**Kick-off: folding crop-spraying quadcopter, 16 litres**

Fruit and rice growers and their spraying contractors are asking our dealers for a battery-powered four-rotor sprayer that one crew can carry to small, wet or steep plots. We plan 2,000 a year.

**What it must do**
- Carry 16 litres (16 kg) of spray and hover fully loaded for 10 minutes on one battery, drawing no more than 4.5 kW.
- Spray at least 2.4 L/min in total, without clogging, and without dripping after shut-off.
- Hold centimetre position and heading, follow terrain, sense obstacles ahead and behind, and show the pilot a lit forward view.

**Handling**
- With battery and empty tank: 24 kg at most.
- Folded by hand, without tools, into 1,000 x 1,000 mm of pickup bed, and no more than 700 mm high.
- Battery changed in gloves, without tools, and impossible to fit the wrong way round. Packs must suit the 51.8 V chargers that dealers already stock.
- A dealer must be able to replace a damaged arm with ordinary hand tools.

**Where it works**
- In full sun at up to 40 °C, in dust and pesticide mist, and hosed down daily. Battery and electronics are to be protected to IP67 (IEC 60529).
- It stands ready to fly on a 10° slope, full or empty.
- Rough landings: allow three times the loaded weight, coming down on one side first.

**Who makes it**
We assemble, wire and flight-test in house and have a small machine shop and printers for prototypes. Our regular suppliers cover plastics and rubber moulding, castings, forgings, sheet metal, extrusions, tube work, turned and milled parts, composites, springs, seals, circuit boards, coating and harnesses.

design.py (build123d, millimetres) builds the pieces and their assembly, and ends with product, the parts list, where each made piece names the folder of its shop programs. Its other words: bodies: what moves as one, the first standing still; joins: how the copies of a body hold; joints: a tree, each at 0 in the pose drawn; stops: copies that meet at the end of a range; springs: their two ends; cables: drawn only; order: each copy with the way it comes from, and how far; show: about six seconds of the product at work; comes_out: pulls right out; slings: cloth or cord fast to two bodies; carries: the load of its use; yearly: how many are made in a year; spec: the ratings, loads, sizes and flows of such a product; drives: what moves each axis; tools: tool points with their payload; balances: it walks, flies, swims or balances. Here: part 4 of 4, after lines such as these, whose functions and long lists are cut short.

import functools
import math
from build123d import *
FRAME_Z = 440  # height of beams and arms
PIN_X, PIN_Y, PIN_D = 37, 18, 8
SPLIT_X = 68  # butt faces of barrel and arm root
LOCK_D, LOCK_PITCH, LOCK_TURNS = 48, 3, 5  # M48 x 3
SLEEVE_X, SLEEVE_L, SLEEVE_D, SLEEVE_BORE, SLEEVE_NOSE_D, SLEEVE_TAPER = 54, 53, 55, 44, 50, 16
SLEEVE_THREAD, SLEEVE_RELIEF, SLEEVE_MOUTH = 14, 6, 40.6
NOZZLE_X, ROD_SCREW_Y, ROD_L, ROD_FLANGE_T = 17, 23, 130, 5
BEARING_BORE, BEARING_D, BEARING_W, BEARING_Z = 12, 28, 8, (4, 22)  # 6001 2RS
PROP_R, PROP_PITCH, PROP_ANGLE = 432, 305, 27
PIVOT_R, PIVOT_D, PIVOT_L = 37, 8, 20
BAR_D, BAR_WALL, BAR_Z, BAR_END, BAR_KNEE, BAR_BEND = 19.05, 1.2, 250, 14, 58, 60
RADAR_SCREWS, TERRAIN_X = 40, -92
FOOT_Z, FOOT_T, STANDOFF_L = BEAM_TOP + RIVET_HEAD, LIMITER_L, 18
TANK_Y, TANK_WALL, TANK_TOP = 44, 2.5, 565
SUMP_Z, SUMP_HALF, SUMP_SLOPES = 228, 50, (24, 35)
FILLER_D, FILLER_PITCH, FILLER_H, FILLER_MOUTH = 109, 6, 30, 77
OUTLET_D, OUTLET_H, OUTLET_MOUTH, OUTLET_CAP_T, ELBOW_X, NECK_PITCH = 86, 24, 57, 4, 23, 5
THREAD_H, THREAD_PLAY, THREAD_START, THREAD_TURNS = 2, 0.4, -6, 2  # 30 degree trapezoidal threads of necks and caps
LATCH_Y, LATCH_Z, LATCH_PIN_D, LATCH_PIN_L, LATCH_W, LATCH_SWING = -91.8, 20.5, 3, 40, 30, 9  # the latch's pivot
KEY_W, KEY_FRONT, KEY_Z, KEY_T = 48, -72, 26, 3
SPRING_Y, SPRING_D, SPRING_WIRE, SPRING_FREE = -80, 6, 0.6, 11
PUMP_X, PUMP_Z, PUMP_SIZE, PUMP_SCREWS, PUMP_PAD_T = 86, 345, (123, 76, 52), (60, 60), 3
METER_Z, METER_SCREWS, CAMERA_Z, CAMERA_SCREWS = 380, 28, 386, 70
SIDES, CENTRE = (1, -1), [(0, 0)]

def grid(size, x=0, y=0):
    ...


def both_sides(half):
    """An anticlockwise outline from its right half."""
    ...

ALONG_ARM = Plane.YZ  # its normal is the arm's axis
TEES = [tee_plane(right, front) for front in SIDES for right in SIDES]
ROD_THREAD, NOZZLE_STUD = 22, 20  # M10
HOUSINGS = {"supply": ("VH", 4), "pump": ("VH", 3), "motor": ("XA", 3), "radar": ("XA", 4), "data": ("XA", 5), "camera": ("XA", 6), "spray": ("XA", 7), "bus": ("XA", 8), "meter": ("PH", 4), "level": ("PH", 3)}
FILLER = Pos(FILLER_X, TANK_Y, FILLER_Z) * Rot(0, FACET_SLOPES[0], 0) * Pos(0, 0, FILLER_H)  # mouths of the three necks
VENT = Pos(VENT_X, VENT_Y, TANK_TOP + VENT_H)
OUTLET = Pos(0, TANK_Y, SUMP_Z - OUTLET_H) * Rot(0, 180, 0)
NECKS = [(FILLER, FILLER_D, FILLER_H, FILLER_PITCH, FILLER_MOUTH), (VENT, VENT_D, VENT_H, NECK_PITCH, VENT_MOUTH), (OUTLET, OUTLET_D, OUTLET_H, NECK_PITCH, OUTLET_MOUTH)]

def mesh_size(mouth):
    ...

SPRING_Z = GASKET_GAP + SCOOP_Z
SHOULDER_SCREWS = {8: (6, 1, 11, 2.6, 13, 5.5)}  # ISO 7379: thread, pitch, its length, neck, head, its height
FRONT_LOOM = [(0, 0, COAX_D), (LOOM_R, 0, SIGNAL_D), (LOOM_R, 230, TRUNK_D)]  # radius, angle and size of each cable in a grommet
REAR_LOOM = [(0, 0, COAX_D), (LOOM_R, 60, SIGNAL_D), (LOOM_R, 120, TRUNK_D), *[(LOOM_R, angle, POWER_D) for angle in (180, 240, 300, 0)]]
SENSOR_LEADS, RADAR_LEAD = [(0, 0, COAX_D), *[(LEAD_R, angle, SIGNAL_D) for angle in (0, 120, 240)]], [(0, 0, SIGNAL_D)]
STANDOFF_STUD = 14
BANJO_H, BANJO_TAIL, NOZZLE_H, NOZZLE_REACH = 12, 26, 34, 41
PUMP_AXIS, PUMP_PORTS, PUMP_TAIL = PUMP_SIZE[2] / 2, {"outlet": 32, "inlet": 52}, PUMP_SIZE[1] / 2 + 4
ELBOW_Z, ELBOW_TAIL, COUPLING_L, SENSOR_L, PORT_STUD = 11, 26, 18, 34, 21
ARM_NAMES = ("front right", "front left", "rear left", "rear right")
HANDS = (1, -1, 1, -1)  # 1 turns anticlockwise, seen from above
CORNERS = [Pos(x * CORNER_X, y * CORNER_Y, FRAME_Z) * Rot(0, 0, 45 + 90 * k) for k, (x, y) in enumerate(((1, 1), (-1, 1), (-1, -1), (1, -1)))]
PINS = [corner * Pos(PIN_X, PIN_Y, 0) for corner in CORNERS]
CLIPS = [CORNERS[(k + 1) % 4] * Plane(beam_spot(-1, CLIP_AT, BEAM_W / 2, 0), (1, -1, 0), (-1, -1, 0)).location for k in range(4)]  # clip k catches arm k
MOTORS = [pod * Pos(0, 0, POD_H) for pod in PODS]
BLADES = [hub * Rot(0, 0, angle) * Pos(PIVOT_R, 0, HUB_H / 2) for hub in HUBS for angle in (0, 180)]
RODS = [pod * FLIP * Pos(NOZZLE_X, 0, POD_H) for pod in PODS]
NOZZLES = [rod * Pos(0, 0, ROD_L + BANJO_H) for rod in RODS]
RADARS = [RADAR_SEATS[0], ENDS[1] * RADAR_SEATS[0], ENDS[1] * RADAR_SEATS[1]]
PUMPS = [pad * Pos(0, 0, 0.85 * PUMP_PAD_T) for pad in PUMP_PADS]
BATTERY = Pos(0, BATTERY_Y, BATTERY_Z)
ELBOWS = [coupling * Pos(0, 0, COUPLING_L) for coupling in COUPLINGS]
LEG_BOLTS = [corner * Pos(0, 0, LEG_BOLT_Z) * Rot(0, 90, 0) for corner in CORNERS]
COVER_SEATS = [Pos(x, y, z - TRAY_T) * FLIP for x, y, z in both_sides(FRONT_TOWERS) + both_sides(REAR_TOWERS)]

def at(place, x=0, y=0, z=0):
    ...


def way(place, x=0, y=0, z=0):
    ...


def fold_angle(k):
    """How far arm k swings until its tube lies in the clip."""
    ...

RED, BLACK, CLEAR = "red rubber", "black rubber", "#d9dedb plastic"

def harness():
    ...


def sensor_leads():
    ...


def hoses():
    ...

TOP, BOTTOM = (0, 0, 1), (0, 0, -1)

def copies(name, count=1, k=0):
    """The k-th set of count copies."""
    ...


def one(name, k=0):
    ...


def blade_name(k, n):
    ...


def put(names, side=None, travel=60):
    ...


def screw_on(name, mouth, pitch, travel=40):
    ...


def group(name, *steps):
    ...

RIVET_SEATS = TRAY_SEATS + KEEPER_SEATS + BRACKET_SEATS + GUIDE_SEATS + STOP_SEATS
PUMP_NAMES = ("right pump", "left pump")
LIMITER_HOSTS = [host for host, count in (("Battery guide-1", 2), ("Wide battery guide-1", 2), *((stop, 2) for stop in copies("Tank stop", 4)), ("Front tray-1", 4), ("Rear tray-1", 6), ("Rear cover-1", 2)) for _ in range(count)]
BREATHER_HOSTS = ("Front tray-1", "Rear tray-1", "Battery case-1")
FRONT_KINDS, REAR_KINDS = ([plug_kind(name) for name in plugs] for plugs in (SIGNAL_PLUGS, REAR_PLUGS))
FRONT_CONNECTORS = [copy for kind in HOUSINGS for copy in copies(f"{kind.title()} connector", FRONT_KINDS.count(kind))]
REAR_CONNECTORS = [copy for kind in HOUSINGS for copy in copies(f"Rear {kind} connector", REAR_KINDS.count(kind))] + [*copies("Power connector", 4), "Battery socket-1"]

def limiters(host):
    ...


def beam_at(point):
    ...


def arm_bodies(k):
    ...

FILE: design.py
def arm_joins(k):
    pairs = [("Arm tube", "Arm root", "glue"), ("Motor mount", "Arm tube", "clamp"), ("Pod shell", "Arm tube", "clamp"), ("Speed controller", "Pod shell", "glue"), ("Stator", "Motor base", "glue"),
             ("Magnet ring", "Motor bell", "press"), ("Hinge grommet", "Arm root", "snap"), ("Motor shaft", "Motor bell", "press")]
    twice = [("Bearing outer ring", "Motor base", "press"), ("Bearing inner ring", "Motor shaft", "glue"), ("Hose saddle", "Arm tube", "glue"), ("Hinge bush", "Arm root", "press"),
             ("Arm rivet", "Arm root", "crimp"), ("Arm rivet", "Arm tube", "crimp")]
    bushes = [[one("Blade bush", 2 * k + n), blade_name(k, n), "press"] for n in range(2)]
    return [[one(a, k), one(b, k), how] for a, b, how in pairs] + [[copy, one(b, k), how] for a, b, how in twice for copy in copies(a, 2, k)] + bushes


UNLOCKED = {f"{name} lock": 360 * LOCK_TURNS for name in ARM_NAMES}


def stowed(k):
    """Both blades of rotor k folded back along the arm."""
    name, hand = ARM_NAMES[k], HANDS[k]
    return {f"{name} rotor": hand * (PROP_ANGLE + 135) + 10, f"{name} blade 1": 90 * hand, f"{name} blade 2": -90 * hand}


def arm_joints(k):
    """An arm reaches its clip only once the next one has swung aside. A sleeve rides on its arm, but its thread runs on the fork"""
    name, ahead = ARM_NAMES[k], ARM_NAMES[(k + 1) % 4]
    return [{"name": f"{name} fold", "type": "hinge", "on": "frame", "moves": f"{name} arm", "at": at(PINS[k]), "axis": TOP, "range": [0, fold_angle(k)],
             "after": {**UNLOCKED, **stowed(k), **stowed((k + 1) % 4), f"{ahead} fold": 70}},
            {"name": f"{name} lock", "type": "screw", "on": f"{name} arm", "moves": f"{name} sleeve", "at": at(CORNERS[k], SLEEVE_X), "axis": way(CORNERS[k], 1), "pitch": LOCK_PITCH, "range": [0, 360 * LOCK_TURNS], "comes_out": True},
            {"name": f"{name} rotor", "type": "hinge", "on": f"{name} arm", "moves": f"{name} rotor", "at": at(MOTORS[k], z=BEARING_Z[1]), "axis": TOP},
            *[{"name": f"{name} blade {n + 1}", "type": "hinge", "on": f"{name} rotor", "moves": f"{name} blade {n + 1}", "at": at(BLADES[2 * k + n]), "axis": TOP, "range": [-105, 105],
               "holds_by": [one("Pivot washer", 4 * k + 2 * n), blade_name(k, n)]} for n in range(2)]]


def frame_steps():
    steps = []
    for name in (*copies("Cross beam", 2), "Right beam-1", "Left beam-1"):
        nuts = [put(one("Rivet nut", n), way(seat, z=1), 20) for n, seat in enumerate(RIVET_SEATS) if beam_at(at(seat)) == name]
        forks = [put(one("Corner fork", k), (math.copysign(1, at(CORNERS[k]).X), 0, 0)) for k in range(4) if name == one("Cross beam", k // 2)]
        steps.append(group(name.lower(), put(name), *nuts, *forks))
    steps += [put("@cross beam-2"), put("@right beam-1", (0, 1, 0)), put("@left beam-1", (0, 1, 0)), put("@cross beam-1", (0, 1, 0)), put(copies("Frame bolt", 16), TOP), put(copies("Frame nut", 16), BOTTOM, 20),
              put(copies("Landing skid", 2), BOTTOM)]
    for k, place in enumerate(LEG_BOLTS):
        steps += [put(one("Skid bolt", k), way(place, z=1)), put(one("Skid nut", k), way(place, z=-1), 20)]
    for n, plane in enumerate(TEES):
        steps.append(put(one("Tee half", 2 * n + 1), -plane.z_dir))
    for n in range(2):
        steps.append(put(one("Crossbar", n), TEES[2 * n].z_dir))
    for n, plane in enumerate(TEES):
        steps += [put(one("Tee half", 2 * n), plane.z_dir), put(copies("Tee bolt", 2, n), plane.z_dir), put(copies("Tee nut", 2, n), -plane.z_dir, 20)]
    for k, place in enumerate(CLIPS):
        steps += [put(one("Arm clip", k), way(place, 1)), put(copies("Clip screw", 2, k), way(place, 1), 120)]
    for n, side in enumerate(SIDES):
        inward = (-side, 0, 0)
        for host in (("Battery guide-1", "Wide battery guide-1")[n], *copies("Tank stop", 2, n)):
            steps += [group(host.lower(), put(host), put(limiters(host), (side, 0, 0), 20)), put(f"@{host.lower()}", inward, 80)]
        steps.append(put(copies("Guide screw", 2, n) + copies("Stop screw", 4, n), inward, 80))
    return steps


def arm_steps(k):
    name, out = ARM_NAMES[k], way(CORNERS[k], 1)
    lower, upper = ([one("Bearing outer ring", 2 * k + n), one("Bearing inner ring", 2 * k + n)] for n in range(2))
    washers = copies("Pivot washer", 4, k)
    return [group(f"{name} bell", put(one("Motor bell", k)), put(one("Motor shaft", k), TOP), put(one("Magnet ring", k), BOTTOM), put(one("Preload washer", k), BOTTOM)),
            group(f"{name} motor", put(one("Motor base", k)), put(upper, BOTTOM), put(one("Bearing spacer", k), BOTTOM), put(lower, BOTTOM), put(one("Stator", k), TOP), put(f"@{name} bell", TOP),
                  put(one("Circlip", k), BOTTOM), put(one("Motor mount", k), BOTTOM), put(copies("Motor screw", 4, k), BOTTOM), put(one("Phase grommet", k), BOTTOM)),
            group(f"{name} shell", put(one("Pod shell", k)), put(one("Speed controller", k), TOP)),
            group(f"{name} boom", put(one("Arm root", k)), put(one("Hinge bush", 2 * k), TOP, 20), put(one("Hinge bush", 2 * k + 1), BOTTOM, 20), put(one("Hinge grommet", k), -out),
                  put(one("Sleeve O-ring", k), out, 80), put(one("Lock sleeve", k), out, 110), put(one("Arm tube", k), out, 80), put(copies("Arm rivet", 2, k), BOTTOM, 20), put(f"@{name} motor", TOP),
                  put(f"@{name} shell", BOTTOM), put(copies("Pod screw", 6, k), BOTTOM), put(copies("Hose saddle", 2, k), BOTTOM), put(one("Nozzle rod", k), BOTTOM), put(copies("Rod screw", 2, k), BOTTOM, 150),
                  *[put(one(piece, k), BOTTOM) for piece in ("Nozzle inlet", "Nozzle body", "Nozzle tip", "Nozzle cap")]),
            put(f"@{name} boom", out), put(one("Hinge pin", k), BOTTOM), *[put(one(piece, k), TOP, 20) for piece in ("Hinge nut washer", "Hinge nut")],
            *[group(f"{name} blade {n + 1}", put(blade_name(k, n)), put(one("Blade bush", 2 * k + n), TOP, 20)) for n in range(2)],
            group(f"{name} propeller", put(one("Hub plate", 2 * k)), put([one("Hub spacer", k), *washers[::2]], TOP), *[put(f"@{name} blade {n + 1}", TOP) for n in range(2)], put(washers[1::2], TOP),
                  put(one("Hub plate", 2 * k + 1), TOP), put(copies("Pivot screw", 2, k), TOP), *[put(copies(piece, 2, k), BOTTOM) for piece in ("Pivot nut washer", "Pivot nut")]),
            put(f"@{name} propeller", TOP), put(copies("Hub screw", 4, k), TOP)]


def body_steps():
    front, back, mouth = (0, 1, 0), (0, -1, 0), way(FILLER, z=1)
    return [group("front floor", put("Front tray-1"), put(copies("Front loom grommet", 2) + copies("Sensor grommet", 2), TOP), put([*limiters("Front tray-1"), "Breather vent-1"], BOTTOM)),
            group("rear floor", put("Rear tray-1"), put(copies("Rear loom grommet", 2) + copies("Radar grommet", 2), TOP), put([*limiters("Rear tray-1"), "Breather vent-2"], BOTTOM)),
            put("@front floor", TOP), put("@rear floor", TOP), put(copies("Tray seal", 10), TOP), put(copies("Tray screw", 8), TOP), put(copies("Standoff", 2), TOP),
            group("signal board", put("Signal board-1"), put(FRONT_CONNECTORS, TOP)),
            group("power board", put("Power board-1"), put(REAR_CONNECTORS, TOP)),
            put("@signal board", TOP), put("@power board", TOP), put("Avionics plate-1", TOP), put(copies("Standoff", 2, 1), TOP), put(copies("Board screw", 10), TOP), put(copies("Damping pad", 3), TOP),
            put(["Flight controller-1", "RTK receiver-1", "Radio-1"], TOP), put(["Front gasket-1", "Rear gasket-1", "Socket gasket-1"], TOP),
            group("bracket", put("Pump bracket-1"), put("Camera-1", front), put(copies("Camera screw", 2), back, 20), put("Flow meter-1", back), put(copies("Meter screw", 2), front, 20)),
            put(copies("Stay washer", 2) + copies("Aerial washer", 2), TOP, 20), put(copies("Radio aerial", 2), BOTTOM, 20), put(copies("Aerial screw", 2), TOP, 40),
            put("@bracket", back, 110), put(copies("Bracket screw", 2), BOTTOM, 20), put(copies("Stay bolt", 2), TOP, 40), put(copies("Stay washer", 2, 1), BOTTOM, 20), put(copies("Stay nut", 2), BOTTOM, 20),
            put(copies("Pump pad", 2), front, 20), {"put": [*copies("Pump", 2), *copies("Pump eccentric", 2)], "path": [(0, 5, 0), (0, 5, -19), (0, 110, -19)]}, put(copies("Pump screw", 8), back),
            *[step for n, place in enumerate(RADARS) for step in (put(one("Radar", n), way(place, z=1)), *(put(copies(piece, 2, n), way(place, z=-1), 40) for piece in ("Saddle washer", "Radar screw")))],
            group("rear hood", put("Rear cover-1"), put(limiters("Rear cover-1"), TOP), put(copies("RTK antenna", 2), TOP), put(copies("Antenna nut", 2), BOTTOM, 80)),
            put("Front cover-1", TOP, 80), put(copies("Keeper seal", 2), TOP), put("@rear hood", TOP, 80), *[put(copies(piece, len(COVER_SEATS)), BOTTOM, 130) for piece in ("Cover seal", "Cover screw")],
            put("Latch keeper-1", TOP), put(copies("Keeper screw", 2), TOP),
            group("filter", put("Outlet filter-1"), put("Filter mesh-1", BOTTOM)), group("screen", put("Filler screen-1"), put("Filler mesh-1", mouth)),
            group("outlet", put("Outlet cap-1"), put("Outlet gasket-1", TOP), put("@filter", TOP), put(copies("Port seal", 3), BOTTOM), put("Level sensor-1", BOTTOM),
                  put(copies("Outlet coupling", 2) + copies("Outlet elbow", 2), BOTTOM)),
            group("vent", put("Vent cap-1"), put("Vent valve-1", TOP), put("Vent gasket-1", BOTTOM)), group("filler", put("Filler cap-1"), put("Filler gasket-1", -mouth)),
            group("tank", put("Tank-1"), screw_on("@outlet", OUTLET, NECK_PITCH), screw_on("@vent", VENT, NECK_PITCH), put("@screen", mouth, 80), put("Cap tether-1", mouth, 80),
                  screw_on("@filler", FILLER, FILLER_PITCH), put("Tether screw-1", mouth)),
            put("@tank", TOP, 400),
            group("battery lid", put("Battery lid-1"), put("Battery handle-1", TOP), put(copies("Handle nut", 2), front), put(copies("Handle seal", 2), BOTTOM), put(copies("Handle screw", 2), BOTTOM), put("Battery panel-1", TOP)),
            group("battery", put("Battery case-1"), put("Breather vent-3", BOTTOM), put("Cell stack-1", TOP, 220), put("Battery management-1", TOP), put("Battery gasket-1", TOP), put("Socket gasket-2", TOP),
                  put("Battery plug-1", TOP), put("@battery lid", TOP), put(copies("Lid screw", 4), TOP), put("Latch spring-1", TOP)),
            put("@battery", TOP, 320), {"put": ["Battery latch-1"], "path": [(0, -6, 0), (0, -6, 60)]},  # in use the keeper pushes the hook back as it passes
            put("Latch pin-1", (1, 0, 0)), put(copies("Lid screw", 2, 2), TOP)]


def made(folder, material, finish, **words):
    return {"folder": folder, "material": material, "finish": finish, **words}


def bought(name, material, finish, grams, **words):
    return {"bought": name, "material": material, "finish": finish, "grams": grams, **words}


def fastener(name, patch=False):
    return {"bought": name + " with nylon patch thread lock" * patch, "material": "stainless steel A2", "finish": "blackened steel"}


def thread(male, d, pitch, start, end, spots=CENTRE, place=Location()):
    return [{"male": male, "d": d, "pitch": pitch, "from": at(place, x, y, start), "to": at(place, x, y, end)} for x, y in spots]


def shoulder_thread(d):
    size, pitch, tail, neck, *_ = SHOULDER_SCREWS[d]
    return thread(True, size, pitch, -neck, -tail)


CAST, BAR, NYLON = "aluminium A380", "aluminium 6061-T6", "PA6-GF30"
BLADE_GRADE = "carbon fibre"  # pressed laminate, half of its plies at 45 degrees
DARK, ANODISED, PLASTIC, GREY = "black paint", "black anodised", "black plastic", "#b4b4b8 plastic"
MOTOR = "brushless outrunner motor kit 8320, 100 KV, 51.8 V, 3000 W, sensorless, stator and magnet ring"
PUMP = "diaphragm pump with brushless motor and controller, 51.8 V 60 W, 5 L/min, 0.35 MPa, IP67"
COUPLING = "self-closing quick coupling M10x1, long stud, with plug-in elbow and union nut for an 8 mm hose"

product = {
    "name": "Agricultural spraying quadcopter drone, 16 L",
    "yearly": 2000,
    "pieces": {
        "Cross beam": made("cross_beam", BAR, ANODISED),
        "Right beam": made("right_beam", BAR, ANODISED),
        "Left beam": made("left_beam", BAR, ANODISED),
        "Corner fork": made("corner_fork", CAST, DARK, threads=thread(True, LOCK_D, LOCK_PITCH, SLEEVE_X, SPLIT_X, place=ALONG_ARM.location)),
        "Arm root": made("arm_root", CAST, DARK),
        "Lock sleeve": made("lock_sleeve", BAR, "#1f52c4 anodised", threads=thread(False, LOCK_D, LOCK_PITCH, 0, SLEEVE_THREAD)),
        "Arm clip": made("arm_clip", "TPU", PLASTIC),  # Shore 60 D
        "Battery guide": made("battery_guide", NYLON, PLASTIC),
        "Wide battery guide": made("wide_battery_guide", NYLON, PLASTIC),
        "Tank stop": made("tank_stop", NYLON, PLASTIC),
        "Landing skid": made("landing_skid", BAR, ANODISED),
        "Crossbar": made("crossbar", BAR, ANODISED),  # both bent in T4 and then aged to T6
        "Tee half": made("tee_half", NYLON, PLASTIC),
        "Motor mount": made("motor_mount", CAST, DARK),
        "Pod shell": made("pod_shell", CAST, DARK),
        "Motor base": made("motor_base", BAR, ANODISED),
        "Bearing spacer": made("bearing_spacer", BAR, "aluminium"),
        "Motor shaft": made("motor_shaft", "stainless steel 303", "stainless steel"),
        "Motor bell": made("motor_bell", BAR, "aluminium"),
        "Hub plate": made("hub_plate", BAR, ANODISED),
        "Hub spacer": made("hub_spacer", BAR, ANODISED),
        "Propeller blade CCW": made("blade_ccw", BLADE_GRADE, "#2a2a2d plastic"),
        "Propeller blade CW": made("blade_cw", BLADE_GRADE, "#2a2a2d plastic"),
        "Nozzle rod": made("nozzle_rod", NYLON, PLASTIC),
        "Front tray": made("front_tray", "ASA", "#38383b plastic"),
        "Rear tray": made("rear_tray", "ASA", "#38383b plastic"),
        "Front gasket": made("front_gasket", "foam", BLACK),  # all four of closed-cell EPDM
        "Rear gasket": made("rear_gasket", "foam", BLACK),
        "Socket gasket": made("socket_gasket", "foam", BLACK),
        "Battery gasket": made("battery_gasket", "foam", BLACK),
        "Front cover": made("front_cover", "ASA", GREY),
        "Rear cover": made("rear_cover", "ASA", GREY),
        "Avionics plate": made("avionics_plate", "aluminium 5052-H32", ANODISED),
        "Signal board": made("signal_board", "FR4", "green"),
        "Power board": made("power_board", "FR4", "green"),
        "Pump bracket": made("pump_bracket", "aluminium 5052-H32", DARK),
        "Pump pad": made("pump_pad", "rubber EPDM", BLACK),
        "Tank": made("tank", "HDPE", "#f1f1f3 plastic"),
        "Filler screen": made("filler_screen", "PP", "white plastic"),
        "Filler gasket": made("filler_gasket", "rubber FKM", BLACK),
        "Filler cap": made("filler_cap", "PP", PLASTIC),
        "Cap tether": made("cap_tether", "PP", PLASTIC, flexible=True),
        "Vent cap": made("vent_cap", "PP", "#e2e2e4 plastic"),
        "Vent gasket": made("vent_gasket", "rubber FKM", BLACK),
        "Outlet filter": made("outlet_filter", "PP", "white plastic"),
        "Outlet gasket": made("outlet_gasket", "rubber FKM", BLACK),
        "Outlet cap": made("outlet_cap", "PP", PLASTIC),
        "Battery case": made("battery_case", "PC-ABS V0", "#4a474b plastic"),
        "Battery lid": made("battery_lid", "PC-ABS V0", "#6a6468 plastic"),
        "Battery handle": made("battery_handle", NYLON, "#262927 plastic"),
        "Battery latch": made("battery_latch", NYLON, PLASTIC),
        "Latch spring": made("latch_spring", "stainless steel 304", "stainless steel"),
        "Latch keeper": made("latch_keeper", "stainless steel 304", "stainless steel"),
        "Arm tube": bought("roll-wrapped carbon fibre tube 40 x 37, cut to 483, peg and rivet holes drilled in one jig", "carbon fibre", "#1c1c1e plastic", 136),
        "Stator": bought(MOTOR, "electrical steel and copper", "copper", 340),
        "Magnet ring": bought(MOTOR, "steel and NdFeB", DARK, 205),
        "Speed controller": bought("potted FOC speed controller 14S 80 A, CAN, with position lamp and plugs for supply, signal and phases", "aluminium", DARK, 90),
        "Bearing outer ring": {"bought": "BEARING 6001"},  # the sealed kind with greater clearance, 2RS C3
        "Bearing inner ring": {"bought": "BEARING 6001"},
        "Circlip": bought("shaft circlip DIN 471 12 x 1, groove 11.5 x 1.1", "stainless spring steel", "stainless steel", 0.5, flexible=True),
        "Sleeve O-ring": {"bought": "ORING 40x2", "material": "rubber EPDM"},
        "Hinge pin": bought("shoulder screw 8 x 40, M6, ISO 7379, stainless", "stainless steel", "stainless steel", 23, threads=shoulder_thread(PIN_D)),
        "Pivot screw": bought("shoulder screw 8 x 20, M6, ISO 7379, stainless", "stainless steel", "blackened steel", 15.4, threads=shoulder_thread(PIVOT_D)),
        "Hinge bush": bought("flanged plain bush 8 x 10 x 10, flange 15, plastic", "filled PA6 with solid lubricant", "dark grey plastic", 0.55),
        "Hinge grommet": bought("open grommet for a 20 mm hole, 4 mm panel", "rubber EPDM", BLACK, 1, flexible=True),
        "Arm rivet": bought("closed-end blind rivet 4 x 8, dome, stainless, grip 2.5 to 4.5", "stainless steel", "blackened steel", 1, set=True),
        "Blade bush": bought("plain bush 8 x 14 x 10, solid bronze, ISO 4379", "phosphor bronze", "bronze", 9),
        "Preload washer": bought("multi-turn wave washer 12.6 x 17, 9 free, 60 N at 5.5", "stainless spring steel", "stainless steel", 1),
        "Compression limiter": bought("split compression limiter M4, 5.6 x 3", "stainless steel", "stainless steel", 0.2),
        "Standoff": bought("male-female hexagon standoff M4 x 18 + 14, stainless, with locking patch", "stainless steel", "stainless steel", 7.7,
                           threads=thread(True, 4, 0.7, 0, -STANDOFF_STUD) + thread(False, 4, 0.7, STANDOFF_L, STANDOFF_L - STANDOFF_STUD - 1.5)),
        "Breather vent": bought("snap-in ePTFE membrane vent with seal, 8 mm hole, IP67", "PA6", PLASTIC, 0.5),
        "Latch pin": bought("grooved pin 3 x 40, ISO 8740, stainless", "stainless steel", "stainless steel", 2.2),
        "Pivot washer": bought("PTFE washer 8.4 x 22 x 1.5", "PTFE", PLASTIC, 1.1),
        "Rivet nut": bought("blind rivet nut M4, thin flat head, sheet 0.5-3, stainless", "stainless steel", "stainless steel", 1.1, threads=thread(False, 4, 0.7, -5.5, -10)),
        **{f"{name} grommet": bought(f"slit sealing grommet for a 20 mm hole, 2 mm panel, {len(bores)}-way", "rubber EPDM", BLACK, 3, flexible=True)
           for name, bores in (("Front loom", FRONT_LOOM), ("Rear loom", REAR_LOOM), ("Sensor", SENSOR_LEADS), ("Radar", RADAR_LEAD))},
        **{f"{name} seal": bought("bonded seal M4, 4.9 x 8.6 x 1", "stainless steel", "stainless steel", 0.3) for name in ("Tray", "Keeper", "Handle")},
        "Cover seal": bought("bonded seal 3.1 x 6.4 x 1", "stainless steel", "stainless steel", 0.2),
        "Phase grommet": bought("rubber sleeve grommet for a 10 mm hole, 9.5 mm long", "silicone", BLACK, 0.4, flexible=True),
        **{f"{name} washer": bought("saddle washer M4 for a 19 mm tube", "PA6", PLASTIC, 0.5) for name in ("Saddle", "Stay", "Aerial")},
        "Hose saddle": bought("adhesive saddle for an 8 mm hose on a 40 mm tube", "PA6", PLASTIC, 3),
        "Nozzle inlet": bought("banjo hose tail 10 x 6 with seals and union nut", "acetal", PLASTIC, 3),
        "Nozzle body": bought("nozzle body M10 with diaphragm anti-drip valve", "acetal", PLASTIC, 20, threads=thread(True, 10, 1.5, -BANJO_H, -BANJO_H - NOZZLE_STUD) + thread(True, 16, 1.5, NOZZLE_H - 11, NOZZLE_H)),
        "Nozzle tip": bought("flat-fan spray tip 110-02, 0.68 L/min at 2.2 bar", "acetal", "yellow plastic", 1),
        "Nozzle cap": bought("nozzle cap M16 with lever", "acetal", "#1fa58a plastic", 6, threads=thread(False, 16, 1.5, -9, 2)),
        "Pump": bought(PUMP, "PA6", PLASTIC, 338, threads=thread(False, 4, 0.7, 0, 7, grid(PUMP_SCREWS))),
        "Pump eccentric": bought(PUMP, "stainless steel", "steel", 50),
        "Flow meter": bought("two-channel flow meter with twin outlets, 5 V, IP67", "PA6", "#55585c plastic", 90, threads=thread(False, 4, 0.7, 0, 11, both_sides([(METER_SCREWS / 2, 0)]))),
        "Camera": bought("720p camera with landing light, 12 V 3 W, IP67", "aluminium", DARK, 85, threads=thread(False, 4, 0.7, 0, 11, both_sides([(CAMERA_SCREWS / 2, 0)]))),
        "Radar": bought("24 GHz ranging radar, 1 to 20 m, 12 V 1.2 W, CAN, IP67", "PC", "#3c3d40 plastic", 95, threads=thread(False, 4, 0.7, BAR_D / 2, 19, both_sides([(RADAR_SCREWS / 2, 0)]))),
        "RTK antenna": bought("helical GNSS antenna 36 x 70, M12 stud with seal", "ASA", "#2b2d2c plastic", 35, threads=thread(True, 12, 1, 0, -9)),
        "Antenna nut": bought("panel nut M12 x 1", "stainless steel", "stainless steel", 4, threads=thread(False, 12, 1, 0, 4)),
        "Flight controller": bought("cased flight controller with IMU, compass, barometer and two CAN ports, 12 V 2 W, two 5 V outlets", "aluminium", "dark grey paint", 90),
        "RTK receiver": bought("dual-antenna RTK receiver, 5 V 1 W", "aluminium", DARK, 40),
        "Radio": bought("2.4 GHz control and video radio with two aerial ports, 5 V 1.5 W", "ABS", PLASTIC, 35),
        "Radio aerial": bought("2.4 GHz dipole antenna on a foot for a 19 mm tube, M4, IP67", "TPU", PLASTIC, 14, threads=thread(False, 4, 0.7, BAR_D / 2, 19)),
        "Damping pad": bought("double-sided damping foam pad 44 x 36 x 2", "foam", BLACK, 1),
        **{f"{kind.title()} connector": bought("JST {} connector, {} pins, top entry, header and plug".format(*HOUSINGS[kind]), "PA6", "white plastic", 1) for kind in FRONT_KINDS},
        **{f"Rear {kind} connector": bought("JST {} connector, {} pins, side entry, header and plug".format(*HOUSINGS[kind]), "PA6", "white plastic", 1) for kind in REAR_KINDS},
        "Power connector": bought("XT90PW connector, 90 A, header and plug", "PA6", "yellow plastic", 17),
        "Battery socket": bought("flanged battery socket, 2 poles 150 A (300 A peak) and CAN, anti-spark", "PA6", PLASTIC, 45),
        "Battery plug": bought("flanged battery plug, 2 poles 150 A (300 A peak) and CAN, anti-spark", "PA6", PLASTIC, 60),
        "Cell stack": bought("lithium polymer battery 14S, 51.8 V 16 Ah, 828.8 Wh, with thermistor", "lithium polymer", "aluminium", 5300),
        "Battery management": bought("potted BMS protection module 14S 150 A (300 A peak) with main switch and fuse", "FR4", "green plastic", 220),
        "Battery panel": bought("adhesive membrane key with four-lamp gauge", "PET", "#2c302e plastic", 4),
        "Vent valve": bought("duckbill vent valve for a 7 mm hole, opens at 2 mbar", "rubber FKM", BLACK, 0.6, flexible=True),
        "Outlet coupling": bought(COUPLING, "acetal", PLASTIC, 6, threads=thread(True, 10, 1, 0, -PORT_STUD)),
        "Outlet elbow": bought(COUPLING, "acetal", PLASTIC, 7),
        **{name: bought(f"woven filter mesh, 50 mesh (0.3 mm), disc {mesh_size(mouth)}", "PP", "white plastic", 0.4) for name, mouth in (("Filler mesh", FILLER_MOUTH), ("Filter mesh", OUTLET_MOUTH))},
        "Port seal": bought("flat rubber washer 10 x 15 x 1.5", "rubber FKM", BLACK, 0.3),
        "Level sensor": bought("hydrostatic level sensor, 0 to 10 kPa, M10x1, 5 V, plug-in lead", "PP", "white plastic", 15, threads=thread(True, 10, 1, 0, -PORT_STUD)),
        "Frame bolt": fastener("ISO7380 M5x45"),
        **{name: fastener("ISO7380 M4x30", patch=True) for name in ("Radar screw", "Aerial screw")},
        "Stay bolt": fastener("ISO7380 M4x35"),
        "Pod screw": fastener("ISO4762 M3x14", patch=True),
        "Hub screw": fastener("ISO4762 M3x30", patch=True),
        "Rod screw": fastener("ISO4762 M3x12", patch=True),
        "Handle screw": fastener("ISO4762 M4x14"),
        "Frame nut": fastener("ISO7040 M5"),
        "Board screw": fastener("TAPPING 2.9x8"),
        **{name: fastener("TAPPING 2.9x13") for name in ("Cover screw", "Lid screw")},
        **{name: fastener("ISO7380 M4x40") for name in ("Tee bolt", "Skid bolt")},
        **{name: fastener("ISO7380 M4x12", patch=True) for name in ("Clip screw", "Keeper screw", "Pump screw")},
        **{name: fastener("ISO4762 M4x14", patch=True) for name in ("Guide screw", "Stop screw", "Tray screw", "Bracket screw")},
        **{name: fastener("ISO4762 M4x10", patch=True) for name in ("Motor screw", "Meter screw", "Camera screw")},
        **{name: fastener("ISO7040 M6") for name in ("Hinge nut", "Pivot nut")},
        **{name: fastener("ISO7089 M6") for name in ("Hinge nut washer", "Pivot nut washer")},
        **{name: fastener("ISO10511 M4") for name in ("Tee nut", "Skid nut", "Handle nut", "Stay nut")},
        "Tether screw": fastener("TAPPING 2.9x9.5"),
    },
    "bodies": {"frame": ["Cross beam-1"], **{name: body for k in range(4) for name, body in arm_bodies(k).items()}, **{name: [one("Pump eccentric", n)] for n, name in enumerate(PUMP_NAMES)},
               "filler cap": ["Filler cap-1", "Filler gasket-1", "Tether screw-1"], "vent cap": ["Vent cap-1", "Vent gasket-1", "Vent valve-1"], "battery latch": ["Battery latch-1"]},
    # The tank hangs on the beams by its shoulders; its snap is a round bead that lets go at a firm pull
    "joins": [
        *[join for k in range(4) for join in arm_joins(k)],
        *[[one("Rivet nut", n), beam_at(at(seat)), "crimp"] for n, seat in enumerate(RIVET_SEATS)],
        *[[one("Damping pad", n), other, "glue"] for n, module in enumerate(("RTK receiver-1", "Flight controller-1", "Radio-1")) for other in (module, "Avionics plate-1")],
        *[[copy, "Signal board-1", "solder"] for copy in FRONT_CONNECTORS],
        *[[copy, "Power board-1", "solder"] for copy in REAR_CONNECTORS],
        *[[one("Compression limiter", n), host, "press"] for n, host in enumerate(LIMITER_HOSTS)],
        *[[one("Breather vent", n), host, "snap"] for n, host in enumerate(BREATHER_HOSTS)],
        *[[copy, f"{end} tray-1", "snap"] for end, lead in (("Front", "Sensor"), ("Rear", "Radar")) for copy in copies(f"{end} loom grommet", 2) + copies(f"{lead} grommet", 2)],
        ["Tank-1", "Right beam-1", "snap"], ["Tank-1", "Left beam-1", "snap"], ["Latch pin-1", "Battery case-1", "press"],
        ["Filler mesh-1", "Filler screen-1", "weld"], ["Filter mesh-1", "Outlet filter-1", "weld"],
        ["Filler screen-1", "Tank-1", "rests"], *[[f"{neck} gasket-1", f"{neck} cap-1", "snap"] for neck in ("Filler", "Vent", "Outlet")], ["Vent valve-1", "Vent cap-1", "snap"],
        ["Cell stack-1", "Battery case-1", "glue"], ["Battery management-1", "Cell stack-1", "glue"], ["Battery panel-1", "Battery lid-1", "glue"],
    ],
    # The battery lifts out with its key pressed; tank and outlet cap come off once both couplings and the level sensor are unplugged. They stand in "order" only
    "joints": [
        *[joint for k in range(4) for joint in arm_joints(k)],
        *[{"name": name, "type": "hinge", "on": "frame", "moves": name, "at": at(place, z=PUMP_AXIS), "axis": (1, 0, 0)} for name, place in zip(PUMP_NAMES, PUMPS)],
        *[{"name": name, "type": "screw", "on": "frame", "moves": name, "at": at(mouth), "axis": way(mouth, z=1), "pitch": pitch, "range": [0, 360 * (THREAD_TURNS + 1)], "comes_out": True}
          for name, (mouth, _, _, pitch, _) in zip(("filler cap", "vent cap"), NECKS)],
        {"name": "battery latch", "type": "hinge", "on": "frame", "moves": "battery latch", "at": at(BATTERY, 0, LATCH_Y, LATCH_Z), "axis": (-1, 0, 0), "range": [0, LATCH_SWING]},
    ],
    "stops": [{"joint": f"{name} fold", "at": 0, "between": [one("Arm root", k), one("Corner fork", k)]} for k, name in enumerate(ARM_NAMES)]
             + [{"joint": "battery latch", "at": angle, "between": ["Battery latch-1", other]} for angle, other in ((0, "Battery case-1"), (LATCH_SWING, "Battery lid-1"))],
    "springs": [{"copy": "Latch spring-1", "from": ["frame", at(BATTERY, 0, SPRING_Y, SPRING_Z)], "to": ["battery latch", at(BATTERY, 0, SPRING_Y, KEY_Z)]}],
    "slings": [["Cap tether-1", "frame", "filler cap"]],  # a plastic strap whose loop goes round the neck with the cap
    "drives": [
        *[{"joint": f"{name} rotor", "by": [one("Stator", k), one("Magnet ring", k)], "rated": 4, "peak": 7, "speed": 25800} for k, name in enumerate(ARM_NAMES)],
        *[{"joint": name, "by": [one("Pump", n), one("Pump eccentric", n)], "rated": 0.15, "peak": 0.3, "speed": 18000} for n, name in enumerate(PUMP_NAMES)],
    ],
    "tools": [{"on": "Tank-1", "at": at(OUTLET), "payload_kg": 16}],
    "balances": True,
    "carries": [{"on": ["Tank-1"], "newtons": 157}],
    #   Two branches, each fused on the power board, run through the "supply" trunk to the signal board: 51.8 V 10 A for the pumps (3.15 A each), 51.8 V 2 A for the converters.
    #   Converters on the signal board: 12 V 0.5 A for the flight controller, 12 V 0.5 A for camera and front radar, 5 V 0.5 A for flow meter and level sensor.
    #   Converter on the power board: 12 V 0.5 A for the rear and terrain radars.
    # Two CAN buses, joined between the boards by the "data" trunk: one for the speed controllers alone, one for radars, camera and the battery's management module.
    # Each pump: built-in controller, one lead with supply and speed signal. Flow meter, level sensor, camera, front radar: one lead each to the signal board.
    # Flight controller: "bus" and "spray" leads; it feeds receiver and radio. Coaxial leads join the antennas to the receiver and the aerials to the radio.
    # Stop: the handset disarms the speed controllers; the battery's key opens its main switch.
    "cables": harness() + sensor_leads() + hoses(),
    "order": frame_steps() + [step for k in range(4) for step in arm_steps(k)] + body_steps(),
    "show": [
        {"move": {**{f"{name} rotor": 1440 * hand for name, hand in zip(ARM_NAMES, HANDS)}, **{name: 1440 for name in PUMP_NAMES}}, "seconds": 2.5, "steady": True},
        {"move": {**UNLOCKED, **{joint: value + 1440 * HANDS[k] * joint.endswith("rotor") for k in range(4) for joint, value in stowed(k).items()}}, "seconds": 1.5},
        {"move": {f"{name} fold": fold_angle(k) for k, name in enumerate(ARM_NAMES)}, "seconds": 2},
    ],
    # The IP number holds for the two covers, the battery and the potted units; frame and motor pods drain instead
    "spec": {"grams": 20100, "volts": 51.8, "watts": 4500, "run_hours": 0.17, "ip": 67, "use": "outdoor", "size": [None, None, 610],
             "flows": [*[{"of": "water", "bar": 0.03, "in": (SUMP_HALF, TANK_Y, FRAME_Z), "out": at(elbow, 0, ELBOW_TAIL - 1, ELBOW_Z)} for elbow in ELBOWS],
                       *[{"of": "water", "bar": 3.5, "in": at(nozzle_rod, 1 - BANJO_TAIL, 0, ROD_L + BANJO_H / 2), "out": at(body, z=NOZZLE_H + 7.2), "bore": 0.9} for nozzle_rod, body in zip(RODS, NOZZLES)]]},
}
